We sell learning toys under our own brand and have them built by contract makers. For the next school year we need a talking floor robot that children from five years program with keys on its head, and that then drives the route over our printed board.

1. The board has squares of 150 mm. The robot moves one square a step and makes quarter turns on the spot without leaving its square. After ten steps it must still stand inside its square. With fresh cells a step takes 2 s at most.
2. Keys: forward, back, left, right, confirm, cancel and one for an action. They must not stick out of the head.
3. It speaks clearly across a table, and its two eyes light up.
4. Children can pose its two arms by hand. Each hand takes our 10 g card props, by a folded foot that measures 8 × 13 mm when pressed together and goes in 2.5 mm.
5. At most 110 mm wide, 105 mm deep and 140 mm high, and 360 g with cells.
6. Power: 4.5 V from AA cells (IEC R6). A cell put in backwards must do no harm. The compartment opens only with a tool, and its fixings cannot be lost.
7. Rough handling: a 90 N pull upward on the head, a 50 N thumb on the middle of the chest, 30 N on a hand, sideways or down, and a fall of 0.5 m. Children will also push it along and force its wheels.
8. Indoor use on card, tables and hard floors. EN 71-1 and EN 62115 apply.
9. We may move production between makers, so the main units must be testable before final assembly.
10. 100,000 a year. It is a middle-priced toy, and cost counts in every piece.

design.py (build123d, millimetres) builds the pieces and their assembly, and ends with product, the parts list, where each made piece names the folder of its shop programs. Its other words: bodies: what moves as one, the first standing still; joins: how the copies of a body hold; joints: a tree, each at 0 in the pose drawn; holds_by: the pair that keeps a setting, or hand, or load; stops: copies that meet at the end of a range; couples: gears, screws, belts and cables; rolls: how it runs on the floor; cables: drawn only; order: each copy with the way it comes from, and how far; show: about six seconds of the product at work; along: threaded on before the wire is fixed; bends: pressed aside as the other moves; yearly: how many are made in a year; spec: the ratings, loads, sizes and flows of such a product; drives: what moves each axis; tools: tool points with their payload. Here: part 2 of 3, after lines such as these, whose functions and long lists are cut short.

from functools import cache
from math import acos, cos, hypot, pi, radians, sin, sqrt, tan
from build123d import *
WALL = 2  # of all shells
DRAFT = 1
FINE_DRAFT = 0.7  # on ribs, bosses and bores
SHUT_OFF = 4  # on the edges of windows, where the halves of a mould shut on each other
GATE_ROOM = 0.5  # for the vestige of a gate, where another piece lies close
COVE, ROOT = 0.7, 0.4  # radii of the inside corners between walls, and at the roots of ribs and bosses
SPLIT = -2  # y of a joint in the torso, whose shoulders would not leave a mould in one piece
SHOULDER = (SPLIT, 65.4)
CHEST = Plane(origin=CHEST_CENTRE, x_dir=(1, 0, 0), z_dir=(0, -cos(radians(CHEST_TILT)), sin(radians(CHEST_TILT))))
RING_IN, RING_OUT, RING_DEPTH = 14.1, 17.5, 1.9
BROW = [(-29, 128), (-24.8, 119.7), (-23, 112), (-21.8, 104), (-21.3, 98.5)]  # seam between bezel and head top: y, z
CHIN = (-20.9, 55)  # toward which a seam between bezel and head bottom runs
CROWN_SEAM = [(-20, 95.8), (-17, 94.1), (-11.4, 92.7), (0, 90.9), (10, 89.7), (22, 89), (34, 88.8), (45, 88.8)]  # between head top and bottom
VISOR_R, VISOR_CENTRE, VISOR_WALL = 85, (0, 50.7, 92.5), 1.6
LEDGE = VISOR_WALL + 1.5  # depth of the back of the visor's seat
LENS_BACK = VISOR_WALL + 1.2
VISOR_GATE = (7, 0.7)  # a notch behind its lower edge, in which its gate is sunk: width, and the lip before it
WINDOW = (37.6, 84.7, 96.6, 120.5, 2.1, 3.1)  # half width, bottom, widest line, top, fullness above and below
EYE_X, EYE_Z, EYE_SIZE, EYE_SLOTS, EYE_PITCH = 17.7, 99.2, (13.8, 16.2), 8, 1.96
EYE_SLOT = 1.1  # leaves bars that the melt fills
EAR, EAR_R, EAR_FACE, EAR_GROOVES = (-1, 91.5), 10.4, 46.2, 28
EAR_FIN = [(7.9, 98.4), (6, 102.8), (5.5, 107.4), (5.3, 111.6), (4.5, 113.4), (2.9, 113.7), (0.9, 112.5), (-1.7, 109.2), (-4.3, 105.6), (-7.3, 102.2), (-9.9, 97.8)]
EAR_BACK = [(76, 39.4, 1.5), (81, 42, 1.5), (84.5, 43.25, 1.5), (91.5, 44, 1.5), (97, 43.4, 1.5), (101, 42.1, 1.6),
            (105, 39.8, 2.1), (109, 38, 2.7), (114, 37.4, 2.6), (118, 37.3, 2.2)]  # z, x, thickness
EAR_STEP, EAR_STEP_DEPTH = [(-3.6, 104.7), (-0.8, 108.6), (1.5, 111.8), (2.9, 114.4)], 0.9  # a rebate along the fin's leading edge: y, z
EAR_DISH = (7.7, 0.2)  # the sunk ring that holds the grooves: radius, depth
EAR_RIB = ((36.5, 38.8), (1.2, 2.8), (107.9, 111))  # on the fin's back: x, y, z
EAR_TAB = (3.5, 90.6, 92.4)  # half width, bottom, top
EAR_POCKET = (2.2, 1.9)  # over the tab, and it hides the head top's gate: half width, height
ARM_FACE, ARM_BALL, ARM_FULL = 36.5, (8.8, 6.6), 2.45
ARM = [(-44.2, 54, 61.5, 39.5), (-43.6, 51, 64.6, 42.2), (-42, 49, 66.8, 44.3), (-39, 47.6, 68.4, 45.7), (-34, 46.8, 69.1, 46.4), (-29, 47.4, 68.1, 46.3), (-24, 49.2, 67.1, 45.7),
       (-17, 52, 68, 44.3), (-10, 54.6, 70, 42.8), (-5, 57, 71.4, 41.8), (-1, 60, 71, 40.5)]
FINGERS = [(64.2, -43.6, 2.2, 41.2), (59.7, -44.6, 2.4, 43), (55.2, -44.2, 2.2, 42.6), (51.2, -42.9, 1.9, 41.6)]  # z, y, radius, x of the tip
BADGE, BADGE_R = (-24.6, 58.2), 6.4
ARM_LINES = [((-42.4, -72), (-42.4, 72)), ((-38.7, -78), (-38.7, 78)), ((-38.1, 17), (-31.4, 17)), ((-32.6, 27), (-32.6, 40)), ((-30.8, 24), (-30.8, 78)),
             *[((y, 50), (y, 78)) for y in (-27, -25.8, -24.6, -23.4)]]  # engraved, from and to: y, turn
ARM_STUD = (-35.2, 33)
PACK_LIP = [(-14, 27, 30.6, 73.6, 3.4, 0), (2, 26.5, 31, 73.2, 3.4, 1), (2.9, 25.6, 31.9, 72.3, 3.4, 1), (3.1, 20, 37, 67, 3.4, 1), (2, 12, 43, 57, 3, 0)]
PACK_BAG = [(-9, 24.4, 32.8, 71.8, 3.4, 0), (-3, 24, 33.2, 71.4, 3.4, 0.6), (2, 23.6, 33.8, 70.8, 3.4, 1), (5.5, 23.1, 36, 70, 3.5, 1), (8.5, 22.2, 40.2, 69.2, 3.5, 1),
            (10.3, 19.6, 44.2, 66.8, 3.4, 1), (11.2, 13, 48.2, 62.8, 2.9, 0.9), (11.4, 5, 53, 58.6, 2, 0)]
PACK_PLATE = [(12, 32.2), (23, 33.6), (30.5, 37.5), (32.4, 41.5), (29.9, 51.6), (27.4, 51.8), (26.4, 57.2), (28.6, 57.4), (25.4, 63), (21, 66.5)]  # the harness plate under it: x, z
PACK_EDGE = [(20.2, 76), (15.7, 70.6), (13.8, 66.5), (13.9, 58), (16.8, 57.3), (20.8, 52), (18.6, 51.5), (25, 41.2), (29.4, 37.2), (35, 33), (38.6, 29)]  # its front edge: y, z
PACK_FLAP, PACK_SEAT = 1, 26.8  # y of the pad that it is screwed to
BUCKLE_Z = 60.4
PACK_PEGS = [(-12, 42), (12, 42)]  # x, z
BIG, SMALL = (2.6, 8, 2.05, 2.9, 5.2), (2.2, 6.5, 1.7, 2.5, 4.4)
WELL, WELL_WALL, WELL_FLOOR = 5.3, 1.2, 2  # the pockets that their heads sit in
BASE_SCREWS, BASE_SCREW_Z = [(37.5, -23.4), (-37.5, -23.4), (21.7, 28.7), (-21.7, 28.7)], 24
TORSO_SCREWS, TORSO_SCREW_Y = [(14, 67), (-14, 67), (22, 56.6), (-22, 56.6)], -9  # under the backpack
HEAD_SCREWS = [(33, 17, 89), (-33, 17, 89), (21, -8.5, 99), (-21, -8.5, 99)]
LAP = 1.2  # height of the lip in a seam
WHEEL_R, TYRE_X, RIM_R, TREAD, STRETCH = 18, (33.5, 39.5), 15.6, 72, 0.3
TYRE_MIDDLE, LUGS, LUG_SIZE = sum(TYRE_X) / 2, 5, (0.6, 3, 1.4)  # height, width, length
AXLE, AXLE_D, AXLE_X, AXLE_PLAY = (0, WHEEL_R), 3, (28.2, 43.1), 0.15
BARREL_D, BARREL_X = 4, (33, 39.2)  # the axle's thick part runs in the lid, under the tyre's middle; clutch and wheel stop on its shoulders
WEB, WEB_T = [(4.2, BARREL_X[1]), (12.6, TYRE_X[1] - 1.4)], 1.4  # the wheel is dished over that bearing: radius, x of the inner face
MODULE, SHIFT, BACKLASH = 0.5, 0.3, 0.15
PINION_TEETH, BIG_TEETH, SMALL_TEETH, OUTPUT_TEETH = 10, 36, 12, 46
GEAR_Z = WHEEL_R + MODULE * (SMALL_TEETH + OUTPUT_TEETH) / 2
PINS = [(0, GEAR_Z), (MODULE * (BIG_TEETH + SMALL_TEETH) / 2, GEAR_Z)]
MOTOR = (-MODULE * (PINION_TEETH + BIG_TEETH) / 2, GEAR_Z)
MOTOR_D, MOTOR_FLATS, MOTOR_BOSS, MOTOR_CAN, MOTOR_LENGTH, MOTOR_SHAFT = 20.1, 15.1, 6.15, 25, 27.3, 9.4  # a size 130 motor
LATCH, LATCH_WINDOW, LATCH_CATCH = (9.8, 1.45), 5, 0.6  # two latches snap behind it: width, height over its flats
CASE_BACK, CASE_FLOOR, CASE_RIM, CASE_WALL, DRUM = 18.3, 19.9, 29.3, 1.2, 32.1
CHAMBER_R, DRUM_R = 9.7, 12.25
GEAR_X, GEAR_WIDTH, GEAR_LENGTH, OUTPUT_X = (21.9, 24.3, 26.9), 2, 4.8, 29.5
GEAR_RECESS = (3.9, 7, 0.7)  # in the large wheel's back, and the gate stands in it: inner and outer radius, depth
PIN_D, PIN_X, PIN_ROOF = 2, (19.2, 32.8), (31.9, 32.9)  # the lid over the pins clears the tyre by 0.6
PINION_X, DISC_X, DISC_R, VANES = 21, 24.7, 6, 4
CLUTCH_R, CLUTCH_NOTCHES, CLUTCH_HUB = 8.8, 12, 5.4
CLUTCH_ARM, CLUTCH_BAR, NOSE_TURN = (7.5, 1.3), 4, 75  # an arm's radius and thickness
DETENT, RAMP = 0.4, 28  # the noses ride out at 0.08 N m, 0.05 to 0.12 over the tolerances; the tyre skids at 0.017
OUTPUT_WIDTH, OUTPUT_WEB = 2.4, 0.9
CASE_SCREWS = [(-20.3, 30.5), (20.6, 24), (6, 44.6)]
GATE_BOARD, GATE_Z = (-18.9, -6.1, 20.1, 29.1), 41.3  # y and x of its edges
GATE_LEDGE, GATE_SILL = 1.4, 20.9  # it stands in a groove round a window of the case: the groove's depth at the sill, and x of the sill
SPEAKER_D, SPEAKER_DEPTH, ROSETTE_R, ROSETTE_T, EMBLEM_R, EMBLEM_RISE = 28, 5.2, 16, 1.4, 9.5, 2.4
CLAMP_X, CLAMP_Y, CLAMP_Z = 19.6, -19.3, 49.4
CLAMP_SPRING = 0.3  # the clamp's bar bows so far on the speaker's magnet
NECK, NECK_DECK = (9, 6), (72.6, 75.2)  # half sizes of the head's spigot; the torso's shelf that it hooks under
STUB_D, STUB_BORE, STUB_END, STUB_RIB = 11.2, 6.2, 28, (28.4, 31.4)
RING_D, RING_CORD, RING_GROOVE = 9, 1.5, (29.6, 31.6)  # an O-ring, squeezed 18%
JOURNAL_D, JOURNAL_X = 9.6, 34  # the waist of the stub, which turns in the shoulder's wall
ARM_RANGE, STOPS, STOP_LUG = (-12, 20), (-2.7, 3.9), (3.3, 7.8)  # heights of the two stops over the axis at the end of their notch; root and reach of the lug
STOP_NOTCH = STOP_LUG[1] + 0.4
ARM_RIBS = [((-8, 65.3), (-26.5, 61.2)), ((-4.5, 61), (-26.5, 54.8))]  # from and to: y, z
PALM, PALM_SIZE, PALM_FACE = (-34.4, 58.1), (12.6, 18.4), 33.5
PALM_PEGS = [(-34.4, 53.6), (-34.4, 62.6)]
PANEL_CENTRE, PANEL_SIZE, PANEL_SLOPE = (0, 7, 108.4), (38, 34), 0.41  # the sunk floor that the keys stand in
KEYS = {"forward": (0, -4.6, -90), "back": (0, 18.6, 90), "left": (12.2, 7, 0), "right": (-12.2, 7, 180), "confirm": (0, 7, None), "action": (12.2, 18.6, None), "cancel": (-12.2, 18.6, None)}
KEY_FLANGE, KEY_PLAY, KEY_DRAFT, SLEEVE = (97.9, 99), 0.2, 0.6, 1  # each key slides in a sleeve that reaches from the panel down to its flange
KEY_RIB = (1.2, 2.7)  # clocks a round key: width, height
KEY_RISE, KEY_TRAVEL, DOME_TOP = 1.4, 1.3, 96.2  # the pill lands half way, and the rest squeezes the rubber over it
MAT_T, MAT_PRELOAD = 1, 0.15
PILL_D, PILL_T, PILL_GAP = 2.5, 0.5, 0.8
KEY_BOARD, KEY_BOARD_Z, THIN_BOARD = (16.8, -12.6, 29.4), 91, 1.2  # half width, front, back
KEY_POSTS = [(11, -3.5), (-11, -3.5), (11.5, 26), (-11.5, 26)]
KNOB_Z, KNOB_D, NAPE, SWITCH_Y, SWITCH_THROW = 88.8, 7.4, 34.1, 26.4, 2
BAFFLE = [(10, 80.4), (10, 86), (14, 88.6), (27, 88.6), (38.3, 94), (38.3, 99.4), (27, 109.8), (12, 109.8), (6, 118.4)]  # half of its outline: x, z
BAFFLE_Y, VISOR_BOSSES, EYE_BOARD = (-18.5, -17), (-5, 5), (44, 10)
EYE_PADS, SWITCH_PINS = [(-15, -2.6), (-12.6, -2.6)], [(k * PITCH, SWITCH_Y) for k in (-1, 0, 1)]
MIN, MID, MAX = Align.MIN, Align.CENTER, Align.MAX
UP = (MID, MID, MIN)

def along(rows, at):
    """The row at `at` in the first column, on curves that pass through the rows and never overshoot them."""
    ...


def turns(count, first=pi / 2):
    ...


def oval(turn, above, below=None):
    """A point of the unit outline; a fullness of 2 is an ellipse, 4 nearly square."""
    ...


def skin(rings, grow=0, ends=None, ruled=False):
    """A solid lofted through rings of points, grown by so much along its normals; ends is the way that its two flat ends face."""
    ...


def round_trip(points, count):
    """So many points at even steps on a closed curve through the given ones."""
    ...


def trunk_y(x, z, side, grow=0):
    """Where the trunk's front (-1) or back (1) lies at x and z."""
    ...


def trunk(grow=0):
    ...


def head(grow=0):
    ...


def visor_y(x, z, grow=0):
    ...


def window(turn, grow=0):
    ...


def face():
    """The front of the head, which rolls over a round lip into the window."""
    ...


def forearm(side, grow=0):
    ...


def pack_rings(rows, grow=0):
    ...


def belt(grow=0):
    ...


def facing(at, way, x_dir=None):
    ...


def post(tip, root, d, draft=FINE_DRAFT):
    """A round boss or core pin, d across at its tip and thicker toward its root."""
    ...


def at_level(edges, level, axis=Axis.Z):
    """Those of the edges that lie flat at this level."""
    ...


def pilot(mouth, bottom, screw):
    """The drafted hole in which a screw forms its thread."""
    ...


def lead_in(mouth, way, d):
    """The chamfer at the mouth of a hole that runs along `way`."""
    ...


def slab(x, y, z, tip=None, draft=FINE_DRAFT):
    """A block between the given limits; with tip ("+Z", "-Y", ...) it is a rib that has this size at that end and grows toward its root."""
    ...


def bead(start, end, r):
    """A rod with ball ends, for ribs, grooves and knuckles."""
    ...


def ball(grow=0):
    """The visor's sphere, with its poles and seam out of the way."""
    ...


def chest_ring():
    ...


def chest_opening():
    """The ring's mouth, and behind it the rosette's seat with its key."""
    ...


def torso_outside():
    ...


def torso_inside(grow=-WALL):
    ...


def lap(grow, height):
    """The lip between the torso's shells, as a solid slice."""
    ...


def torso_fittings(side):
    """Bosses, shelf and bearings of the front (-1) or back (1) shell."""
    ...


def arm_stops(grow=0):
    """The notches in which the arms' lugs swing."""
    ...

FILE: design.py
def torso_shell(side):
    with BuildPart() as shell:
        add(torso_outside())
        add(slab((-60, 60), (SPLIT, SPLIT + side * 60), (0, 90)), mode=Mode.INTERSECT)
        if side < 0:
            add(lap(-WALL / 2 - 0.05, LAP))
            add(chest_ring())
        else:
            add(lap(-WALL / 2 + 0.05, LAP + 0.15), mode=Mode.SUBTRACT)
            add(post((0, PACK_SEAT, BUCKLE_Z), (0, 21, BUCKLE_Z), 6.2))
        add(torso_inside(), mode=Mode.SUBTRACT)
        add(torso_fittings(side))
        holes = [post((end * x, *SHOULDER), (end * (x + 6), *SHOULDER), d + 0.25, 0) for end in (1, -1) for x, d in ((26.5, STUB_D), (33, JOURNAL_D))]
        holes += [pilot((x, y, BASE_SCREW_Z), (x, y, BASE_SCREW_Z + 6.8), BIG) for x, y in BASE_SCREWS if (y - SPLIT) * side > 0]
        if side < 0:
            add(chest_opening(), mode=Mode.SUBTRACT)
            add(arm_stops(), mode=Mode.SUBTRACT)
            for x, y in BASE_SCREWS[:2]:  # room for the base's front wells
                with BuildSketch(Plane.XY.offset(BASE_SCREW_Z + 0.05)):
                    with Locations((x, y + 2)):
                        SlotCenterToCenter(4, WELL + 2 * WELL_WALL + 0.4, rotation=90)
                extrude(amount=-10, mode=Mode.SUBTRACT)
            holes += [pilot((x, TORSO_SCREW_Y + 0.1, z), (x, trunk_y(x, z, -1) + 3, z), BIG) for x, z in TORSO_SCREWS]
            holes += [pilot((x, CLAMP_Y + 0.1, CLAMP_Z), (x, CLAMP_Y - 5.7, CLAMP_Z), SMALL) for x in (CLAMP_X, -CLAMP_X)]
        else:
            add([post((x, TORSO_SCREW_Y + WELL_FLOOR, z), (x, 30, z), WELL, DRAFT) for x, z in TORSO_SCREWS], mode=Mode.SUBTRACT)
            add([post((x, TORSO_SCREW_Y, z), (x, TORSO_SCREW_Y - 2, z), BIG[4] + 0.25, 8) for x, z in TORSO_SCREWS], mode=Mode.SUBTRACT)
            holes += [post((x, TORSO_SCREW_Y - 1, z), (x, TORSO_SCREW_Y + 3, z), BIG[3], 0) for x, z in TORSO_SCREWS]
            holes += [pilot((0, PACK_SEAT + 0.1, BUCKLE_Z), (0, 18, BUCKLE_Z), BIG)] + [post((x, 28, z), (x, 40, z), 3.1) for x, z in PACK_PEGS]
        add(holes, mode=Mode.SUBTRACT)
    return shell.part


def make_torso_front():
    return torso_shell(-1)


def make_torso_back():
    return torso_shell(1)


def make_rosette():
    with BuildPart() as rosette:
        with BuildSketch(Plane.XZ):
            Polygon((0, 0), (0, -ROSETTE_T), (SPEAKER_D / 2 + 0.1, -ROSETTE_T), (SPEAKER_D / 2 + 0.3, -3.4), (ROSETTE_R - 0.7, -3.4), (ROSETTE_R, -1), (ROSETTE_R, 0), align=None)
        revolve(axis=Axis.Z)
        with BuildSketch():
            with PolarLocations(0, 8, 22.5):
                Polygon((EMBLEM_R + 0.2, -0.6), (RING_IN - 0.3, -0.95), (RING_IN - 0.3, 0.95), (EMBLEM_R + 0.2, 0.6), align=None)
        extrude(amount=0.45, taper=35)
        with BuildSketch():
            with PolarLocations(0, 8):
                Polygon((EMBLEM_R - 0.2, -0.55), (RING_IN - 0.3, -0.9), (RING_IN - 0.3, 0.9), (EMBLEM_R - 0.2, 0.55), align=None)
            with Locations((-4, 0), (4, 0)):
                Circle(1.2)
        extrude(amount=-ROSETTE_T, mode=Mode.SUBTRACT)
        add([slab((-1.1, 1.1), (ROSETTE_R - inward, ROSETTE_R + 1), (top, -4)) for inward, top in ((1.3, 1), (3, -ROSETTE_T))], mode=Mode.SUBTRACT)  # keyway
    return rosette.part


def make_emblem():  # a dome with its sunk sweep
    radius = (EMBLEM_R**2 + EMBLEM_RISE**2) / (2 * EMBLEM_RISE)
    dome = lambda less: Solid.make_sphere(radius - less, Plane(origin=(0, 0, 0.9 + EMBLEM_RISE - radius), x_dir=(0, 0, -1), z_dir=(0, 1, 0)))
    with BuildPart() as sweep_:
        for level, more in ((0.2, 0), (4.2, 0.5)):
            with BuildSketch(Plane.XY.offset(level)):
                with BuildLine():
                    top = ThreePointArc((-9.8, 3.9 + more), (0, 5 + more), (10.4, 3.7 + more))
                    low = ThreePointArc((10.4, -2 - more), (1, 2.3 - more), (-9.8, 3.7 - more))
                    Line(top @ 1, low @ 0)
                    Line(low @ 1, top @ 0)
                make_face()
        loft(ruled=True)
        add(dome(0.55), mode=Mode.SUBTRACT)
    with BuildPart() as hollow:
        Cylinder(EMBLEM_R - 1.9, 5, align=UP)
        add(dome(1.7), mode=Mode.INTERSECT)
    with BuildPart() as emblem:
        Cylinder(EMBLEM_R - 0.05, 5, align=UP)
        add(dome(0), mode=Mode.INTERSECT)
        add([sweep_.part, hollow.part], mode=Mode.SUBTRACT)
        add([post((x, 0, -ROSETTE_T), (x, 0, 1.9), 2.28, 0) for x in (-4, 4)])
    return emblem.part


def make_speaker_clamp():
    with BuildPart() as clamp:
        with BuildSketch(Plane.XZ.offset(-CLAMP_Y)):
            with Locations((0, CLAMP_Z)):
                SlotCenterToCenter(2 * CLAMP_X, 5.6)
                with Locations((CLAMP_X, 0), (-CLAMP_X, 0)):
                    Circle(SMALL[3] / 2, mode=Mode.SUBTRACT)
        extrude(amount=-1.6)
        add([slab((x - 0.6, x + 0.6), (CLAMP_Y + 1, CLAMP_Y - 5), (CLAMP_Z - 2.4, CLAMP_Z + 2.2), "-Y") for x in (-3, 3)])
        with Locations(CHEST.offset(-RING_DEPTH - ROSETTE_T - SPEAKER_DEPTH + CLAMP_SPRING)):
            Cylinder(8, 5, align=UP, mode=Mode.SUBTRACT)
    return clamp.part


def pack_room(grow=-WALL + 0.2):
    with BuildPart() as inside:
        add(skin(pack_rings(spaced_pack(), grow)))
        add(post((0, PACK_SEAT, BUCKLE_Z), (0, 45, BUCKLE_Z), WELL + 2 * WELL_WALL - 0.2), mode=Mode.SUBTRACT)  # the screw's well
    return inside.part


def spaced_pack(rows=PACK_BAG):
    return [along([(k, *row) for k, row in enumerate(rows)], k / 2)[1:] for k in range(2 * len(rows) - 1)]


def before_pack():
    """All that lies in front of the backpack's edge."""
    with BuildPart() as zone:
        with BuildSketch(Plane.YZ):
            Polygon(*PACK_EDGE, (PACK_EDGE[-1][0], 10), (-10, 10), (-10, 90), (PACK_EDGE[0][0], 90), align=None)
        extrude(amount=50, both=True)
    return zone.part


def make_backpack():
    with BuildPart() as flap:
        with BuildSketch(Plane.YZ):
            Polygon((15, 57.4), (42, 63.6), (42, 80), (15, 80), align=None)
        extrude(amount=40, both=True)
        add(skin(pack_rings(spaced_pack(), PACK_FLAP)), mode=Mode.INTERSECT)
    with BuildPart() as plate:
        for y, less in ((5, 0), (45, 0.8)):
            with BuildSketch(Plane.XZ.offset(-y)):
                Polygon(*PACK_PLATE, *[(-x, z) for x, z in PACK_PLATE[::-1]], align=None)
                if less:
                    offset(amount=-less, kind=Kind.INTERSECTION)
        loft(ruled=True)
        add(trunk(1.8), mode=Mode.INTERSECT)
    with BuildPart() as back:
        add(trunk(0.1))
        add(belt(0.1))
    with BuildPart() as pack:
        add(skin(pack_rings(spaced_pack())))
        add(flap.part)
        add(skin(pack_rings(PACK_LIP), ruled=True))
        add(plate.part)
        with BuildPart():  # buckle
            with BuildSketch(Plane.XZ.offset(-28)):
                with Locations((0, BUCKLE_Z)):
                    RectangleRounded(11.6, 9, 2)
            extrude(amount=-12, taper=3)
            split(bisect_by=Plane(origin=(0, 37.4, BUCKLE_Z), z_dir=(0, 1, 0.36)), keep=Keep.BOTTOM)
        add(pack_room(), mode=Mode.SUBTRACT)
        add(back.part, mode=Mode.SUBTRACT)
        add(before_pack(), mode=Mode.SUBTRACT)
        add([post((x, trunk_y(x, z, 1) - 3, z), (x, 40.6, z), 2.9) for x, z in PACK_PEGS])
        add(post((0, PACK_SEAT + WELL_FLOOR, BUCKLE_Z), (0, 42, BUCKLE_Z), WELL), mode=Mode.SUBTRACT)
        add(post((0, 20, BUCKLE_Z), (0, 30, BUCKLE_Z), BIG[3], 0), mode=Mode.SUBTRACT)
    return pack.part


def shoulder_ball(grow=0):
    r, height = ARM_BALL[0] + grow, ARM_BALL[1] + grow
    with BuildPart() as dome:
        with BuildSketch(Plane(origin=(ARM_FACE - 0.5, *SHOULDER))):
            with BuildLine():
                crown = Spline(*[((height + 0.5) * u, r * v) for u, v in (oval(radians(a), ARM_FULL) for a in range(0, 91, 15))], tangents=((0, 1), (-1, 0.02)))
                Polyline(crown @ 1, (0, 0), crown @ 0)
            make_face()
        revolve(axis=Axis((0, *SHOULDER), (1, 0, 0)))
    return dome.part


def arm_point(y, turn, lift=0):
    """On the forearm's skin; a turn of 0 is its outer side, 90 its top."""
    _, bottom, top, out = along(ARM, y)
    u, v = oval(radians(turn), ARM_FULL)
    return Vector(ARM_FACE - 1 + (out + lift - ARM_FACE + 1) * u, y, (top + bottom) / 2 + ((top - bottom) / 2 + lift) * v)


def arm_line(start, end):
    """An engraved line between two places (y, turn) of the forearm."""
    path = Edge.make_spline([arm_point(*(a + (b - a) * k / 12 for a, b in zip(start, end)), 0.17) for k in range(13)])
    with BuildPart() as line:
        with BuildSketch(Plane(origin=path @ 0, z_dir=path % 0, x_dir=(path % 0).cross(Vector(0, 1, 0) if start[0] == end[0] else Vector(0, 0, 1)) * (1 if start[0] == end[0] else -1))):
            Circle(0.42)
        sweep(path=path)
    return line.part


def arm_x(y, z, grow=0):
    """Where the arm's outer face lies at y and z."""
    _, bottom, top, out = along(ARM, y)
    return ARM_FACE - 1 + (out + grow - ARM_FACE + 1) * (1 - abs((z - (top + bottom) / 2) / ((top - bottom) / 2 + grow)) ** ARM_FULL) ** (1 / ARM_FULL)


def lug_flank(swing, height, lean):
    """y and z of the flank that lies on a leaning stop when the arm has swung so far."""
    off_axis, slope = height * cos(radians(lean)) + STOP_NOTCH * sin(radians(lean)), radians(swing + lean)
    return [(SPLIT - reach, SHOULDER[1] + (off_axis - reach * sin(slope)) / cos(slope)) for reach in STOP_LUG]


@cache
def make_arm(side=1):
    if side < 0:
        with BuildPart() as arm:
            add(make_arm(1))
            mirror(about=Plane.YZ, mode=Mode.REPLACE)
        return arm.part
    with BuildPart() as arm:
        add(forearm(1))
        for line in ARM_LINES:
            add(arm_line(*line), mode=Mode.SUBTRACT)
        with Locations(facing(arm_point(*ARM_STUD, 0.1), (1, 0, 0.33))):
            Torus(1.25, 0.38, mode=Mode.SUBTRACT)
        add(shoulder_ball())
        with BuildSketch(Plane(origin=(0, *BADGE), x_dir=(1, 0, 0), z_dir=(0, 1, 0.2))):  # the wrist's badge
            with BuildLine():
                wall = Line((43, BADGE_R + 0.15), (45.6, BADGE_R - 0.1))
                rim = ThreePointArc(wall @ 1, (46.35, BADGE_R - 0.75), (46.1, BADGE_R - 1.6))
                crown = TangentArc((47.5, 0), rim @ 1, tangent=(0, 1))
                Polyline(crown @ 0, (43, 0), wall @ 0)
            make_face()
        revolve(axis=Axis((0, *BADGE), (1, 0, 0)))
        add(bead((46.6, BADGE[0] + 0.4, BADGE[1] - 2.6), (46.6, BADGE[0] + 0.4, BADGE[1] + 2.6), 1.35))
        for z, y, r, knuckle in FINGERS:
            finger, length = Plane(origin=(ARM_FACE - 1, y - 0.3, z), x_dir=(1, 0.2, 0), z_dir=(0, 0, 1)), knuckle - ARM_FACE + 1
            with BuildSketch(finger):
                with BuildLine():
                    first = ThreePointArc((0, r), (length * 0.3, r), (length * 0.6, r - 0.45))
                    second = Spline(first @ 1, (length * 0.8, r - 0.35), (length, 0), tangents=((1, 0.25), (0, -1)))
                    Polyline(second @ 1, (0, 0), first @ 0)
                make_face()
            revolve(axis=Axis(finger.origin, finger.x_dir))
        with Locations(facing((ARM_FACE + ARM_BALL[1] + 0.1, *SHOULDER), (1, 0, 0))):
            Torus(1.45, 0.42, mode=Mode.SUBTRACT)
        split(bisect_by=Plane.YZ.offset(ARM_FACE))
        with BuildPart(mode=Mode.SUBTRACT):
            add(forearm(1, -1.7))
            add(slab((30, 50), (-50, SPLIT - 6.2), (40, 80), "+X"), mode=Mode.INTERSECT)
        add(shoulder_ball(-1.7), mode=Mode.SUBTRACT)
        with BuildPart():  # ribs that carry a sideways push to the stub
            with BuildSketch(Plane.YZ.offset(ARM_FACE + 0.1)):
                for start, end in ARM_RIBS:
                    SlotCenterPoint((Vector(start) + Vector(end)) / 2, end, 1.4)
            extrude(amount=11, taper=-FINE_DRAFT)
            add(forearm(1, -0.8), mode=Mode.INTERSECT)
        with BuildSketch(Plane.YZ.offset(JOURNAL_X + 0.3)):  # the lug, whose flanks land flat on the two stops
            flanks = [lug_flank(*stop) for stop in zip(ARM_RANGE, STOPS, (-SHUT_OFF, SHUT_OFF))]
            Polygon(*flanks[0][::-1], *flanks[1], align=None)
        extrude(amount=7, dir=(1, 0, 0), taper=-FINE_DRAFT)
        with BuildSketch(Plane.XY.offset(SHOULDER[1])):  # stub with a waist and the ring's groove
            with Locations((0, SPLIT)):
                r, waist = STUB_D / 2, JOURNAL_D / 2
                Polygon((STUB_END, STUB_BORE / 2), (41.4, STUB_BORE / 2 - 0.15), (41.2, r + 0.12), (ARM_FACE - 0.1, r + 0.03), (ARM_FACE - 0.1, waist), (JOURNAL_X, waist),
                        (JOURNAL_X, r), (RING_GROOVE[1], r), (RING_GROOVE[1], RING_D / 2), (RING_GROOVE[0], RING_D / 2), (RING_GROOVE[0], r),
                        (STUB_END + 0.4, r), (STUB_END, r - 0.4), align=None)
        revolve(axis=Axis((0, *SHOULDER), (1, 0, 0)))
        add([post((ARM_FACE + 1.2, *at), (arm_x(*at) - 1, *at), 4.2, DRAFT) for at in PALM_PEGS])
        add([post((ARM_FACE, *at), (ARM_FACE + 4.1, *at), 2.2, 0) for at in PALM_PEGS] + [post((arm_x(*at) - 2, *at), (ARM_FACE + 4, *at), 1.9, 2) for at in PALM_PEGS], mode=Mode.SUBTRACT)
    return arm.part


def make_palm():
    """The pocket in the hand that takes a card prop; the same piece on both sides."""
    with BuildPart() as palm:
        with BuildSketch():
            RectangleRounded(*PALM_SIZE, 2.6)
        extrude(amount=ARM_FACE - PALM_FACE, taper=DRAFT)
        fillet(palm.edges().group_by(Axis.Z)[-1], 0.8)
        with BuildSketch():
            RectangleRounded(PALM_SIZE[0] - 1.4, PALM_SIZE[1] - 2.4, 3.6)
        extrude(amount=-1.2)
        with BuildSketch(Plane.XY.offset(0.3)):
            RectangleRounded(PALM_SIZE[0] - 3.8, PALM_SIZE[1] - 3.8, 1.2)
        extrude(amount=4, taper=-DRAFT, mode=Mode.SUBTRACT)
        with Locations(*[(0, z - PALM[1], -1.2) for _, z in PALM_PEGS]):
            Cylinder(1.04, 2.8, align=(MID, MID, MAX))
        chamfer(palm.edges().group_by(Axis.Z)[0], 0.3)
    return palm.part


def ear_outline(inset=0, count=60):
    disc = [(EAR[0] + EAR_R * cos(radians(a)), EAR[1] + EAR_R * sin(radians(a))) for a in (-90, -65, -40, -15, 12)]
    points = round_trip(disc + EAR_FIN + [(2 * EAR[0] - y, z) for y, z in disc[:0:-1]], count)
    ways = [(points[k + 1 - count] - points[k - 1]).normalized() * inset for k in range(count)]
    return [(p.X - way.Y, p.Y + way.X) for p, way in zip(points, ways)]


@cache
def inside_ears(grow=0, share=0):
    """All that lies between the backs of the two ears; with a share of 1, between their faces."""
    line = [(x + share * thick + grow, z) for z, x, thick in (along(EAR_BACK, z) for z in range(76, 119, 3))]
    with BuildPart() as zone:
        with BuildSketch(Plane.XZ):
            with BuildLine():
                Spline(*line)
                Spline(*[(-x, z) for x, z in line])
                Line(line[0], (-line[0][0], line[0][1]))
                Line(line[-1], (-line[-1][0], line[-1][1]))
            make_face()
        extrude(amount=20, both=True)
    return zone.part


@cache
def ear_pads(inset):
    """The swellings of the head under the ears."""
    disc = [(EAR[0] + (EAR_R - inset) * cos(radians(a)), EAR[1] + (EAR_R - inset) * sin(radians(a))) for a in (-90, -60, -30, 0)]
    top = [(7.7 - inset, 97.8 - inset / 3), (5.6 - inset, 103 - inset / 2), (1.5, 107.6 - inset * 1.3), (-3.4 + inset * 0.8, 105.6 - inset * 0.8),
           (-7 + inset * 0.8, 101.8 - inset * 0.6), (-9.7 + inset, 97.4 - inset / 3)]
    with BuildPart() as pads:
        with BuildSketch(Plane.YZ):
            with BuildLine():
                Spline(*disc, *top, *[(2 * EAR[0] - y, z) for y, z in disc[:0:-1]], periodic=True)
            make_face()
        extrude(amount=50, both=True)
        add(inside_ears(-0.06 if inset < 1 else -WALL), mode=Mode.INTERSECT)
        add(slab((-31, 31), (-20, 20), (70, 120)), mode=Mode.SUBTRACT)
    return pads.part

@cache
def make_ear(side=1):
    if side < 0:
        with BuildPart() as ear:
            add(make_ear(1))
            mirror(about=Plane.YZ, mode=Mode.REPLACE)
        return ear.part
    level = lambda z, share: along(EAR_BACK, z)[1] + share * along(EAR_BACK, z)[2]
    rings = [[(level(z, share), y, z) for y, z in ear_outline(inset)] for inset, share in ((-0.08, -0.8), (0, 0.45), (0.2, 0.75), (0.55, 0.93), (1.1, 1.1))]
    rings = [[(34, y, z) for _, y, z in rings[0]], *rings, [(48, y, z) for _, y, z in rings[-1]]]
    with BuildPart() as ear:
        add(skin(rings, ruled=True))
        add(inside_ears(0, 1), mode=Mode.INTERSECT)
        add(inside_ears(), mode=Mode.SUBTRACT)
        with BuildPart(mode=Mode.SUBTRACT):
            with BuildSketch(Plane.YZ.offset(36)):
                with BuildLine():
                    step = Spline(*EAR_STEP)
                    Polyline(step @ 1, step @ 1 - Vector(4, 0), step @ 0 - Vector(4, 0), step @ 0)
                make_face()
            extrude(amount=10, dir=(1, 0, 0))
            add(inside_ears(-EAR_STEP_DEPTH, 1), mode=Mode.SUBTRACT)
        with BuildPart(mode=Mode.SUBTRACT):
            add(post((40, *EAR), (48, *EAR), 2 * EAR_DISH[0], 0))
            add(inside_ears(-EAR_DISH[1], 1), mode=Mode.SUBTRACT)
        add(slab(*EAR_RIB, "-X"))
        grooves = []
        for t in turns(EAR_GROOVES):
            start, end = (Vector(level(EAR[1] + r * sin(t), 1) + 0.1, EAR[0] + r * cos(t), EAR[1] + r * sin(t)) for r in (5, 7.5))
            grooves.append(facing(start, end - start, (end - start).cross(Vector(1, 0, 0))) * Rot(0, 0, 45) * Pos(-0.4, -0.4) * Solid.make_box(0.8, 0.8, (end - start).length))
        add(grooves, mode=Mode.SUBTRACT)
        with BuildSketch(Plane(origin=(0, *EAR))):
            with BuildLine():
                edge = ThreePointArc((EAR_FACE - 1.3, 4.7), (EAR_FACE - 0.6, 4.35), (EAR_FACE - 0.2, 3.6))
                crown = TangentArc((EAR_FACE, 0), edge @ 1, tangent=(0, 1))
                Polyline(crown @ 0, (EAR_FACE - 1.3, 0), edge @ 0)
            make_face()
        revolve(axis=Axis((0, *EAR), (1, 0, 0)))
        floor = level(EAR[1], 0) + GATE_ROOM + 0.1
        add(slab((42, floor), (EAR[0] - EAR_POCKET[0], EAR[0] + EAR_POCKET[0]), (EAR_TAB[2] - 0.5, EAR_TAB[2] + EAR_POCKET[1]), "+X"), mode=Mode.SUBTRACT)
        add(slab((41.2, floor + 0.1), (EAR[0] - EAR_TAB[0], EAR[0] + EAR_TAB[0]), EAR_TAB[1:], "-X"))
    return ear.part


@cache
def head_zone(part, lift=0):
    """What belongs to the "bezel", the "top" or the "bottom" of the head."""
    corner, end = CROWN_SEAM[0], CROWN_SEAM[-1]
    with BuildPart() as zone:
        with BuildSketch(Plane.YZ.shift_origin((0, 0, lift))):
            with BuildLine():
                if part != "bottom":
                    Spline(*BROW, corner)
                if part != "bezel":
                    Spline(*CROWN_SEAM)
                Polyline({"bezel": [corner, CHIN, (-50, CHIN[1]), (-50, BROW[0][1]), BROW[0]], "top": [end, (end[0], BROW[0][1]), BROW[0]],
                          "bottom": [end, (end[0], CHIN[1]), CHIN, corner]}[part])
            make_face()
        extrude(amount=60, both=True)
    return zone.part


def head_lap(grow, height):
    with BuildPart() as lip:
        add(slab((-60, 60), (-15 - height, 30), (86, 100)))
        add(slab((height - 26, 26 - height), (20, 40), (85, 101)), mode=Mode.SUBTRACT)
        add(head_zone("bottom", height), mode=Mode.INTERSECT)
        add(head(grow), mode=Mode.INTERSECT)
        add(slab((-60, 60), (EAR[0] - EAR_R + height - LAP, EAR[0] + EAR_R - height + LAP), (86, 100)), mode=Mode.SUBTRACT)
    return lip.part


def nape(grow=0):
    """The pad round the switch knob."""
    with BuildPart() as pad:
        with BuildSketch(Plane.XZ.offset(-NAPE - grow)):
            with Locations((0, KNOB_Z - 0.1)):
                RectangleRounded(18.4 + 2 * grow, 11 + 1.6 * grow, 3.6 + grow * 1.4)
        extrude(amount=7, taper=-3)
        for up in (1, -1):
            split(bisect_by=Plane(origin=(0, NAPE + grow - 0.01, KNOB_Z), z_dir=(0, 1, up * tan(radians(DRAFT)))), keep=Keep.BOTTOM)
    return pad.part


def panel_plane(lift=0):
    return Plane(origin=Vector(PANEL_CENTRE) + (0, 0, lift), x_dir=(1, 0, 0), z_dir=(0, PANEL_SLOPE, 1))


def panel_z(y, lift=0):
    return PANEL_CENTRE[2] + lift - PANEL_SLOPE * (y - PANEL_CENTRE[1])


def panel(grow=0):
    with BuildPart() as pit:
        with BuildSketch(Plane.XY.offset(96)):
            with Locations(PANEL_CENTRE[:2]):
                RectangleRounded(PANEL_SIZE[0] - 1 + 2 * grow, PANEL_SIZE[1] - 1 + 2 * grow, 7 + grow)
        extrude(amount=30, taper=-2)
        split(bisect_by=panel_plane(-grow * 1.05))
    return pit.part


def key_radius(name):
    return 4 if name == "confirm" else 3.2


def key_rib(name, grow=0):
    """The rib on the front of a round key, or its slot in the sleeve: the key goes in one way only."""
    x, y, _ = KEYS[name]
    half, edge = KEY_RIB[0] / 2 + grow, y - key_radius(name)
    return slab((x - half, x + half), (edge - 0.75 - 4 * grow, edge + 0.5), (KEY_FLANGE[1] - 0.3, KEY_FLANGE[1] + KEY_RIB[1] + grow), "+Z")


def key_outline(name, grow=0):
    """A rounded arrowhead that points the way, or a disc."""
    x, y, turn = KEYS[name]
    with BuildSketch() as outline:
        with Locations(Location((x, y), turn or 0)):
            if turn is None:
                Circle(key_radius(name) + grow)
            else:
                Polygon((-2.2, -2.8), (0, -2.8), (2.6, 0), (0, 2.8), (-2.2, 2.8), align=None)
        if turn is not None:
            offset(amount=1.3 + grow)
    return outline.sketch


@cache
def head_shell():
    with BuildPart() as inside:
        add(head(-WALL))
        add(ear_pads(WALL + 0.3))
        add(nape(-1.8))
        add(panel(WALL), mode=Mode.SUBTRACT)
    with BuildPart() as outside:
        add(head())
        add(ear_pads(0.3))
        add(nape())
        add(panel(), mode=Mode.SUBTRACT)
    with BuildPart() as openings:
        with BuildSketch(Plane.XZ.offset(-31)):
            with Locations((0, KNOB_Z)):
                SlotCenterToCenter(SWITCH_THROW, KNOB_D + 0.4)
        extrude(amount=-6)
        add([slab((end * 40, end * 47), (EAR[0] - EAR_TAB[0] - 0.1, EAR[0] + EAR_TAB[0] + 0.1), (EAR_TAB[1] - 0.1, EAR_TAB[2] + 0.1)) for end in (1, -1)])
    return outside.part, inside.part, openings.part


def make_head_top():
    outside, inside, openings = head_shell()
    with BuildPart() as fittings:
        add([post((x, y, z), (x, y, 125), BIG[4]) for x, y, z in HEAD_SCREWS])
        add([slab((x * 1.05, x * 1.3), (y - 0.6, y + 0.6), (z + 2, 125), "-Z") for x, y, z in HEAD_SCREWS[:2]])
        add([post((x, y, KEY_BOARD_Z + THIN_BOARD), (x, y, 125), SMALL[4]) for x, y in KEY_POSTS])
        add(slab((-6, 6), (BAFFLE_Y[0] - 0.15, BAFFLE_Y[0] - 1.3), (116.5, 125), "-Z"))
        for name in KEYS:
            extrude(Plane.XY.offset(KEY_FLANGE[1]) * key_outline(name, KEY_PLAY + SLEEVE), amount=panel_z(KEYS[name][1], 2) - KEY_FLANGE[1], taper=-KEY_DRAFT)
        add(head(-WALL / 2 + 0.2), mode=Mode.INTERSECT)
        add(panel(0.5), mode=Mode.SUBTRACT)
    with BuildPart() as top:
        add(outside)
        add(head_zone("top"), mode=Mode.INTERSECT)
        add(head_lap(-WALL / 2 + 0.05, LAP + 0.15), mode=Mode.SUBTRACT)
        add(inside, mode=Mode.SUBTRACT)
        add(fittings.part)
        half, high = (size - 0.4 for size in EAR_POCKET)
        add(slab((43, along(EAR_BACK, EAR[1])[1]), (EAR[0] - half, EAR[0] + half), (EAR_TAB[2], EAR_TAB[2] + high), "+Z"))  # a flat for the gate
        add(openings, mode=Mode.SUBTRACT)
        for name in KEYS:
            extrude(Plane.XY.offset(KEY_FLANGE[1] - 0.1) * key_outline(name, KEY_PLAY), amount=panel_z(KEYS[name][1], 4) - KEY_FLANGE[1], taper=KEY_DRAFT, mode=Mode.SUBTRACT)
        add([key_rib(name, KEY_PLAY) for name, (_, _, turn) in KEYS.items() if turn is None], mode=Mode.SUBTRACT)
        holes = [pilot((x, y, z - 0.1), (x, y, z + 7.5), BIG) for x, y, z in HEAD_SCREWS]
        add(holes + [pilot((x, y, KEY_BOARD_Z + 1), (x, y, min(panel_z(y, -2.3), 102)), SMALL) for x, y in KEY_POSTS], mode=Mode.SUBTRACT)
    return top.part


def neck_windows():
    """Openings in the head's floor over the two hooks of its spigot."""
    levels = (NECK_DECK[0] - 0.02, 82)
    with BuildPart() as windows:
        add([slab((-6.2, 6.2), (SPLIT + side * (NECK[1] - 1), SPLIT + side * (NECK[1] + 2.9)), levels, "-Z", SHUT_OFF) for side in (1, -1)])
        add([slab((-NECK[0], NECK[0]), (SPLIT + side * NECK[1], SPLIT + side * (NECK[1] + 5)), levels, "-Z") for side in (1, -1)], mode=Mode.INTERSECT)
    return windows.part.solids()


def make_head_bottom():
    outside, inside, openings = head_shell()
    with BuildPart() as fittings:
        add([post((x, y, z + 1), (x, y, 74), WELL + 2 * WELL_WALL, DRAFT) for x, y, z in HEAD_SCREWS])
        for x in (-7, 7):
            add(slab((x - 2.5, x + 2.5), (BAFFLE_Y[0] - 0.15, BAFFLE_Y[0] - 1.25), (76, 86), "+Z"))
            add(slab((x - 0.6, x + 0.6), (BAFFLE_Y[1] + 0.15, BAFFLE_Y[1] + 4), (76, 88), "+Z"))
        add([slab((x - 0.6, x + 0.6), (BAFFLE_Y[0], BAFFLE_Y[1] + 2), (76, 86), "+Z") for x in (-10.8, 10.8)])
        for y in (SPLIT - NECK[1] + 1, SPLIT + NECK[1] - 1):  # ribs that carry a pull on the head from the floor into the neck
            add([slab((end * 6.6, end * 36), (y - 0.65, y + 0.65), (76, 82.5), "+Z") for end in (1, -1)])
        add(head(-WALL / 2 + 0.2), mode=Mode.INTERSECT)
    with BuildPart() as bottom:
        add(outside)
        add(head_zone("bottom"), mode=Mode.INTERSECT)
        add(head_lap(-WALL / 2 - 0.05, LAP))
        add(inside, mode=Mode.SUBTRACT)
        add(fittings.part)
        add(slab((-NECK[0], NECK[0]), (SPLIT - NECK[1], SPLIT + NECK[1]), (NECK_DECK[0] - WALL, 77.6), "-Z"))
        add(slab((-6, 6), (SPLIT - NECK[1] - 2.6, SPLIT + NECK[1] + 2.6), (NECK_DECK[0] - WALL, NECK_DECK[0]), "-Z"))
        add(slab((WALL - NECK[0], NECK[0] - WALL), (SPLIT - NECK[1] + WALL, SPLIT + NECK[1] - WALL), (68, 82), "-Z"), mode=Mode.SUBTRACT)
        add(neck_windows(), mode=Mode.SUBTRACT)
        add(openings, mode=Mode.SUBTRACT)
        add([post((x, y, z - WELL_FLOOR), (x, y, 72), WELL) for x, y, z in HEAD_SCREWS], mode=Mode.SUBTRACT)
        add([post((x, y, z), (x, y, z + 2), BIG[4] + 0.2, 8) for x, y, z in HEAD_SCREWS], mode=Mode.SUBTRACT)
        add([post((x, y, z - 3), (x, y, z + 1), BIG[3], 0) for x, y, z in HEAD_SCREWS], mode=Mode.SUBTRACT)
    return bottom.part


def window_prism(grow, flare=0):
    """The window's outline, drawn through the face; it flares toward the front."""
    return skin([[(p[0], y, p[1]) for p in (window(t, grow + more) for t in turns(60, -pi / 2))] for y, more in ((-40, flare / 2), (-15, -flare / 2))], ruled=True)


def make_bezel():
    with BuildPart() as seat:
        add(window_prism(0.1))
        add(ball(-VISOR_WALL), mode=Mode.SUBTRACT)
    with BuildPart() as inside:
        add(head(-WALL))
        add(ball(-LEDGE), mode=Mode.INTERSECT)
    with BuildPart() as bezel:
        add(face())
        add(head_zone("bezel"), mode=Mode.INTERSECT)
        add(window_prism(-0.9), mode=Mode.SUBTRACT)
        add(seat.part, mode=Mode.SUBTRACT)
        add(inside.part, mode=Mode.SUBTRACT)
    return bezel.part


def eye_slots(grow=0):
    with BuildSketch() as slots:
        with Locations((EYE_X, EYE_Z), (-EYE_X, EYE_Z)):
            Ellipse(EYE_SIZE[0] / 2 + grow, EYE_SIZE[1] / 2 + grow)
        with Locations((0, EYE_Z)):
            with GridLocations(1, EYE_PITCH, 1, EYE_SLOTS + 1):
                Rectangle(60, EYE_PITCH - EYE_SLOT - 2 * grow, mode=Mode.SUBTRACT)
            Rectangle(60, EYE_PITCH * EYE_SLOTS, mode=Mode.INTERSECT)
    return Plane.XZ.offset(20) * slots.sketch


def make_visor():
    with BuildPart() as visor:
        add(window_prism(0))
        add(ball(), mode=Mode.INTERSECT)
        add(ball(-VISOR_WALL), mode=Mode.SUBTRACT)
        extrude(eye_slots(), amount=20, mode=Mode.SUBTRACT)
        with BuildPart(mode=Mode.SUBTRACT):
            add(slab((-VISOR_GATE[0] / 2, VISOR_GATE[0] / 2), (-35, -31), (WINDOW[1] - 1, WINDOW[1] + GATE_ROOM), "-Y"))
            add(ball(-VISOR_GATE[1]), mode=Mode.INTERSECT)
        add([post((x, BAFFLE_Y[0], EYE_Z), (x, visor_y(x, EYE_Z, -1), EYE_Z), BIG[4]) for x in VISOR_BOSSES])
        add([pilot((x, BAFFLE_Y[0] + 0.1, EYE_Z), (x, visor_y(x, EYE_Z, -2.2), EYE_Z), BIG) for x in VISOR_BOSSES], mode=Mode.SUBTRACT)
    return visor.part


def make_eye_lens():
    with BuildPart() as bars:
        extrude(eye_slots(-0.07), amount=20)
        add(ball(-0.15), mode=Mode.INTERSECT)
    with BuildPart() as lens:
        with BuildSketch(Plane.XZ.offset(20)):
            with Locations((0, EYE_Z)):
                SlotCenterToCenter(2 * EYE_X - 2, EYE_SIZE[1] + 3.6)
                with Locations(*[(x, 0) for x in VISOR_BOSSES]):
                    Circle(BIG[4] / 2 + 0.35, mode=Mode.SUBTRACT)
        extrude(amount=20)
        add(ball(-VISOR_WALL - 0.03), mode=Mode.INTERSECT)
        add(bars.part)
        add(ball(-LENS_BACK), mode=Mode.SUBTRACT)
    return lens.part


def make_baffle():
    front, back = BAFFLE_Y
    with BuildPart() as wells:
        for x in (EYE_X, -EYE_X):
            for grow, flare, mode in ((1.2, 0.2, Mode.ADD), (0.15, -0.2, Mode.SUBTRACT)):
                for y, more in ((front, grow + flare), (-34, grow)):
                    with BuildSketch(Plane.XZ.offset(-y)), Locations((x, EYE_Z)):
                        Ellipse(EYE_SIZE[0] / 2 + more, EYE_SIZE[1] / 2 + more)
                loft(ruled=True, mode=mode)
        add(ball(-LENS_BACK - 0.03), mode=Mode.INTERSECT)
    with BuildPart() as props:
        add([slab((end * 36.8, end * 38.1), (front + 0.5, -26), (94.6, 98.8), "-Y") for end in (1, -1)])
        add(ball(-LEDGE - 0.02), mode=Mode.INTERSECT)
    with BuildPart() as baffle:
        with BuildSketch(Plane.XZ.offset(-back)):
            Polygon(*BAFFLE, *[(-x, z) for x, z in BAFFLE[::-1]], align=None)
            with Locations((EYE_X, EYE_Z), (-EYE_X, EYE_Z)):
                Circle(2.1, mode=Mode.SUBTRACT)
            with Locations(*[(x, EYE_Z) for x in VISOR_BOSSES]):
                Circle(BIG[3] / 2, mode=Mode.SUBTRACT)
        extrude(amount=back - front)
        add(wells.part)
        fillet([edge for edge in at_level(baffle.edges(), front, Axis.Y) if edge.geom_type not in (GeomType.LINE, GeomType.CIRCLE)], COVE)
        add(props.part)
        with BuildSketch(Plane.XZ.offset(-back)):  # room for the solder joints of the board's lead
            with Locations((-EYE_X, EYE_Z + EYE_PADS[0][1])):
                SlotOverall(EYE_X + EYE_PADS[1][0] + 1.1, 2.2, align=(MIN, MID))
        extrude(amount=back - front + COVE, mode=Mode.SUBTRACT)
    return baffle.part


def make_key(name):
    x, y, turn = KEYS[name]
    low, high = KEY_FLANGE
    reach = panel_z(y, 5) - low
    with BuildPart() as hollow:
        extrude(Plane.XY.offset(low) * key_outline(name, -1.1), amount=reach, taper=KEY_DRAFT)
        split(bisect_by=panel_plane(KEY_RISE - 1.5), keep=Keep.BOTTOM)
    with BuildPart() as key:
        extrude(Plane.XY.offset(high) * key_outline(name), amount=reach, taper=KEY_DRAFT)
        split(bisect_by=panel_plane(KEY_RISE), keep=Keep.BOTTOM)
        fillet(key.faces().sort_by(Axis(PANEL_CENTRE, (0, PANEL_SLOPE, 1)))[-1].edges(), 0.5)
        extrude(Plane.XY.offset(low) * key_outline(name, 0.9), amount=high - low)
        if turn is None:
            add(key_rib(name))
        add(hollow.part, mode=Mode.SUBTRACT)
        with BuildPart():  # a web, whose foot stands on the mat's dome
            half = 2.95 if turn is not None else key_radius(name) - 0.7
            add(Location((x, y), turn or 0) * slab((-half, half), (-0.65, 0.65), (DOME_TOP, panel_z(y, 3)), "-Z", KEY_DRAFT))
            split(bisect_by=panel_plane(KEY_RISE - 0.8), keep=Keep.BOTTOM)
    return key.part


def dome_section(outer):
    top = DOME_TOP + MAT_PRELOAD - KEY_BOARD_Z - THIN_BOARD
    if outer:
        return [(0, 0), (3.7, 0), (3.7, MAT_T), (2.2, top - 1.2), (2.1, top), (0, top)]
    return [(0, 0), (3.1, 0), (3.05, MAT_T - 0.1), (1.6, top - 1.6), (1.35, PILL_GAP + PILL_T), (0, PILL_GAP + PILL_T)]


def make_key_mat():
    with BuildPart() as mat:
        with BuildSketch():
            with Locations((0, 7)):
                RectangleRounded(33, 32, 3.5)
            with Locations(*KEY_POSTS[:2]):
                Circle(SMALL[4] / 2 + 0.1, mode=Mode.SUBTRACT)
        extrude(amount=MAT_T)
        for outer in (True, False):
            with BuildPart(mode=Mode.PRIVATE) as dome:
                with BuildSketch(Plane.XZ):
                    Polygon(*dome_section(outer), align=None)
                revolve(axis=Axis.Z)
            with Locations(*[key[:2] for key in KEYS.values()]):
                add(dome.part, mode=Mode.ADD if outer else Mode.SUBTRACT)
        with BuildSketch():  # grooves that let the air pass from dome to dome
            for a, b in (("forward", "back"), ("left", "right"), ("action", "cancel")):
                SlotCenterPoint((Vector(KEYS[a][:2]) + Vector(KEYS[b][:2])) / 2, KEYS[b][:2], 1.5)
        extrude(amount=0.3, mode=Mode.SUBTRACT)
    return mat.part


def make_pill():
    with BuildPart() as pill:
        Cylinder(PILL_D / 2, PILL_T, align=UP)
    return pill.part


def make_knob():
    """Along z from the inside of the nape outward."""
    with BuildPart() as knob:
        Cylinder(KNOB_D / 2, 5.2, align=UP)
        fillet(knob.edges().group_by(Axis.Z)[-1], 2.4)
        with BuildSketch():
            RectangleRounded(12, 7, 1.5)
        extrude(amount=-1.2)
        add(slab((-0.85, 0.85), (-2.3, 2.3), (-1.2, 3), "+Z"), mode=Mode.SUBTRACT)  # the fork for the switch's lever
    return knob.part


def teeth(count, shift):
    """The outline of an involute gear, 20 degrees, with a tooth on +x."""
    pitch, alpha = MODULE * count / 2, radians(20)
    base, root, tip = pitch * cos(alpha), pitch - MODULE * (1.25 - shift), pitch + MODULE * (1 + shift) - 0.03
    involute = lambda r: tan(acos(min(base / r, 1))) - acos(min(base / r, 1))
    half = lambda r: (pi / 2 + 2 * shift * tan(alpha) - BACKLASH / 2 / MODULE) / count + involute(pitch) - involute(r)
    at = lambda k, r, way: (r * cos(2 * pi * k / count + way * half(r)), r * sin(2 * pi * k / count + way * half(r)))
    low, edges = max(base, root), []
    for k in range(count):
        for way in (-1, 1):
            edges.append(Edge.make_three_point_arc(at(k, low, way), at(k, (low + tip) / 2, way), at(k, tip, way)))
            if low > root:
                edges.append(Edge.make_line(at(k, root, way), at(k, low, way)))
        edges += [Edge.make_line(at(k, tip, -1), at(k, tip, 1)), Edge.make_line(at(k, root, 1), at(k + 1, root, -1))]
    return Face(Wire(edges))


def bore(d, low, high):
    """A bore along z with a lead-in at each end."""
    with BuildPart() as hole:
        with BuildSketch(Plane.XZ):
            Polygon((0, low), (d / 2 + 0.2, low), (d / 2, low + 0.3), (d / 2, high - 0.3), (d / 2 + 0.2, high), (0, high), align=None)
        revolve(axis=Axis.Z)
    return hole.part


def make_pinion():  # with the encoder's four vanes, 497 counts a wheel turn; its blind bore stops on the end of the motor's shaft
    disc, floor = DISC_X - PINION_X, CASE_BACK + MOTOR_SHAFT - PINION_X
    with BuildPart() as pinion:
        with BuildSketch(Plane.XY.offset(disc)):
            Circle(DISC_R)
            with PolarLocations(0, VANES, -PINION_TURN):
                Polygon((3.4, -1.4), (DISC_R + 1, -2.9), (DISC_R + 1, 2.9), (3.4, 1.4), align=None, mode=Mode.SUBTRACT)
        extrude(amount=1)
        extrude(teeth(PINION_TEETH, SHIFT), amount=disc, dir=(0, 0, 1))
        add(post((0, 0, floor + 1), (0, 0, disc), 3.9))
        add([post((0, 0, 0), (0, 0, floor), 1.96, 0), lead_in((0, 0, 0), (0, 0, 1), 1.86)], mode=Mode.SUBTRACT)
    return pinion.part


def make_compound_gear():
    with BuildPart() as gear:
        extrude(teeth(BIG_TEETH, -SHIFT), amount=GEAR_WIDTH, dir=(0, 0, 1))
        with BuildSketch():
            Circle(GEAR_RECESS[1])
            Circle(GEAR_RECESS[0], mode=Mode.SUBTRACT)
        extrude(amount=GEAR_RECESS[2], mode=Mode.SUBTRACT)
        extrude(teeth(SMALL_TEETH, SHIFT), amount=GEAR_LENGTH, dir=(0, 0, 1))
        add(bore(PIN_D + 0.12, 0, GEAR_LENGTH), mode=Mode.SUBTRACT)
    return gear.part


def clutch_nose(grow=0):
    """A blunt wedge that points along +x, with the same ramp for both ways of turning."""
    tip, root = CLUTCH_R + DETENT + grow, CLUTCH_ARM[0] - CLUTCH_ARM[1] / 2 + 0.1
    return [(root, -1), (tip - tan(radians(RAMP)), -1), (tip, 0), (tip - tan(radians(RAMP)), 1), (root, 1)]


def make_output_gear():  # with the notches of the slip clutch
    with BuildPart() as gear:
        extrude(teeth(OUTPUT_TEETH, -SHIFT), amount=OUTPUT_WIDTH, dir=(0, 0, 1))
        with BuildSketch(Plane.XY.offset(OUTPUT_WEB)):
            Circle(CLUTCH_R)
            with PolarLocations(0, CLUTCH_NOTCHES, NOSE_TURN):
                Polygon(*clutch_nose(0.02), align=None)
        extrude(amount=OUTPUT_WIDTH, mode=Mode.SUBTRACT)
        Cylinder(CLUTCH_HUB / 2 + 0.06, 5, mode=Mode.SUBTRACT)
    return gear.part


def make_clutch():  # a stiff bar with two spring arms at each end, one leading and one trailing, so that it slips alike both ways
    radius, thick = CLUTCH_ARM
    with BuildPart() as clutch:
        with BuildSketch(Plane.XY.offset(OUTPUT_WEB + 0.05)):
            Circle(radius + thick / 2)
            Circle(radius - thick / 2, mode=Mode.SUBTRACT)
            Rectangle(2 * radius * cos(radians(NOSE_TURN)), 2 * CLUTCH_R, mode=Mode.SUBTRACT)
            Rectangle(2 * radius - 0.4, CLUTCH_BAR)
            with Locations(*[Rot(0, 0, end + way * NOSE_TURN) for end in (0, 180) for way in (1, -1)]):
                Polygon(*clutch_nose(), align=None)
        extrude(amount=OUTPUT_WIDTH - OUTPUT_WEB - 0.05)
        Cylinder(CLUTCH_HUB / 2, BARREL_X[0] - OUTPUT_X, align=UP)
        add(bore(AXLE_D - 0.06, 0, BARREL_X[0] - OUTPUT_X), mode=Mode.SUBTRACT)
    return clutch.part


def axle_profile():
    """Radius and x along its outline."""
    (start, end), (inner, outer), r, barrel = AXLE_X, BARREL_X, AXLE_D / 2, BARREL_D / 2
    return [(0, start), (r - 0.2, start), (r, start + 0.2), (r, inner), (barrel - 0.1, inner), (barrel, inner + 0.1), (barrel, outer - 0.1), (barrel - 0.1, outer),
            (r, outer), (r, end - 0.3), (r - 0.3, end), (0, end)]


def make_axle():  # its knurls under the clutch and the wheel are drawn plain
    with BuildPart() as axle:
        with BuildSketch(Plane.XZ):
            Polygon(*axle_profile(), align=None)
        revolve(axis=Axis.Z)
    return axle.part


def rim_lugs(grow=0):
    """The lugs on the rim that key the tyre and keep it on."""
    with BuildPart() as lugs:
        with Locations((0, 0, TYRE_MIDDLE)):
            with PolarLocations(RIM_R, LUGS):
                Box(2 * (LUG_SIZE[0] + grow), LUG_SIZE[1] + 2 * grow, LUG_SIZE[2] + 2 * grow)
    return lugs.part


def make_wheel():
    (inner, outer), hub = TYRE_X, BARREL_X[1]
    with BuildPart() as wheel:
        with BuildSketch(Plane.XZ):
            Polygon((0, hub), *WEB, (RIM_R - 1.4, outer - WEB_T), (RIM_R - 1.3, inner + 0.1), (RIM_R - 0.35, inner + 0.1), (RIM_R - 0.05, inner + 0.6), (RIM_R, TYRE_MIDDLE),
                    (RIM_R - 0.05, outer), *[(r, x + WEB_T) for r, x in WEB[::-1]], (3.1, hub + WEB_T), (3, AXLE_X[1]), (0, AXLE_X[1]), align=None)
        revolve(axis=Axis.Z)
        add(rim_lugs())
        with Locations((0, 0, outer)):
            with PolarLocations(8.8, 5):
                Cylinder(3, 4, mode=Mode.SUBTRACT)
        add(bore(AXLE_D - 0.04, hub, AXLE_X[1]), mode=Mode.SUBTRACT)
    return wheel.part


def make_tyre():  # drawn as moulded, 2% under the rim's size; stretched on and loaded, it stands 0.2 higher
    inner, outer = TYRE_X
    with BuildPart() as tyre:
        with BuildSketch(Plane.XZ) as section:
            Polygon((RIM_R - STRETCH - 0.06, inner), (WHEEL_R, inner), (WHEEL_R, outer), (RIM_R - STRETCH, outer), align=None)
            chamfer(section.vertices().group_by(Axis.X)[-1], 0.55)
        revolve(axis=Axis.Z)
        add(rim_lugs(0.02), mode=Mode.SUBTRACT)
        with BuildSketch(Plane.XY.offset(inner)):
            with PolarLocations(WHEEL_R, TREAD, 180 / TREAD):
                Polygon((-0.65, -0.25), (0.1, -0.4), (0.1, 0.4), (-0.65, 0.25), align=None)
        extrude(amount=outer - inner, mode=Mode.SUBTRACT)
    return tyre.part


def chamber(grow, low, high, draft, corner=0):
    """The room of the gear train, or the wall round it; it widens toward high, and round the gears its edge at low has the radius corner."""
    y0, y1 = GATE_BOARD[:2]
    with BuildPart() as shape:
        with BuildSketch(Plane.XY.offset(low)):
            with Locations((PINS[1][0] / 2, GEAR_Z)):
                SlotCenterToCenter(PINS[1][0], 2 * (CHAMBER_R + grow))
        extrude(amount=high - low, taper=-draft)
        if corner:
            fillet(shape.edges().group_by(Axis.Z)[0], corner)
        add(motor_cup(grow + 0.1, low, high, draft))
        if grow:
            with BuildSketch(Plane.XY.offset(low)):
                with Locations(((y0 + y1) / 2, GEAR_Z)):
                    RectangleRounded(y1 - y0 + 2 * grow, GATE_Z + 1.1 + grow - GEAR_Z, 2.2, align=(MID, MIN))
            extrude(amount=high - low, taper=-draft)
            add([post((*at, low), (*at, high), SMALL[4], draft) for at in CASE_SCREWS[1:]])
        else:
            add(post((*CASE_SCREWS[0], high), (*CASE_SCREWS[0], low), SMALL[4]), mode=Mode.SUBTRACT)
    return shape.part


def gate_window(start, grow=0):
    """The opening in the case's wall, through which the light gate reaches in and its lead comes out."""
    y0, y1 = GATE_BOARD[:2]
    return slab((y0 + GATE_LEDGE - grow, y1 - GATE_LEDGE + grow), (start, GATE_Z + 4), (GATE_SILL - grow, CASE_RIM), "-Z", SHUT_OFF)


def motor_cup(grow, tip, root, draft, corner=0):
    """The motor's section between two levels, drafted toward the root; its edge at the tip has the radius corner."""
    can = post((*MOTOR, tip), (*MOTOR, root), MOTOR_D + 2 * grow, draft).rotate(Axis((*MOTOR, 0), (0, 0, 1)), 90)
    flats = slab((-40, 40), (GEAR_Z - MOTOR_FLATS / 2 - grow, GEAR_Z + MOTOR_FLATS / 2 + grow), (tip, root), "-Z" if tip < root else "+Z", draft)
    with BuildPart() as cup:
        for form, mode in ((can, Mode.ADD), (flats, Mode.INTERSECT)):
            add(form.fillet(corner, at_level(form.edges(), tip)) if corner else form, mode=mode)
    return cup.part


def latch_window(up, reach=8):
    """The window in the upper (1) or lower (-1) latch, through which its barb is moulded."""
    inner = GEAR_Z + up * (MOTOR_FLATS / 2 - LATCH_CATCH - 0.1)
    return slab((MOTOR[0] - LATCH_WINDOW / 2, MOTOR[0] + LATCH_WINDOW / 2), (inner, inner + up * reach), (CASE_BACK - MOTOR_CAN - 0.1, CASE_BACK + 0.1), "-Y" if up > 0 else "+Y")
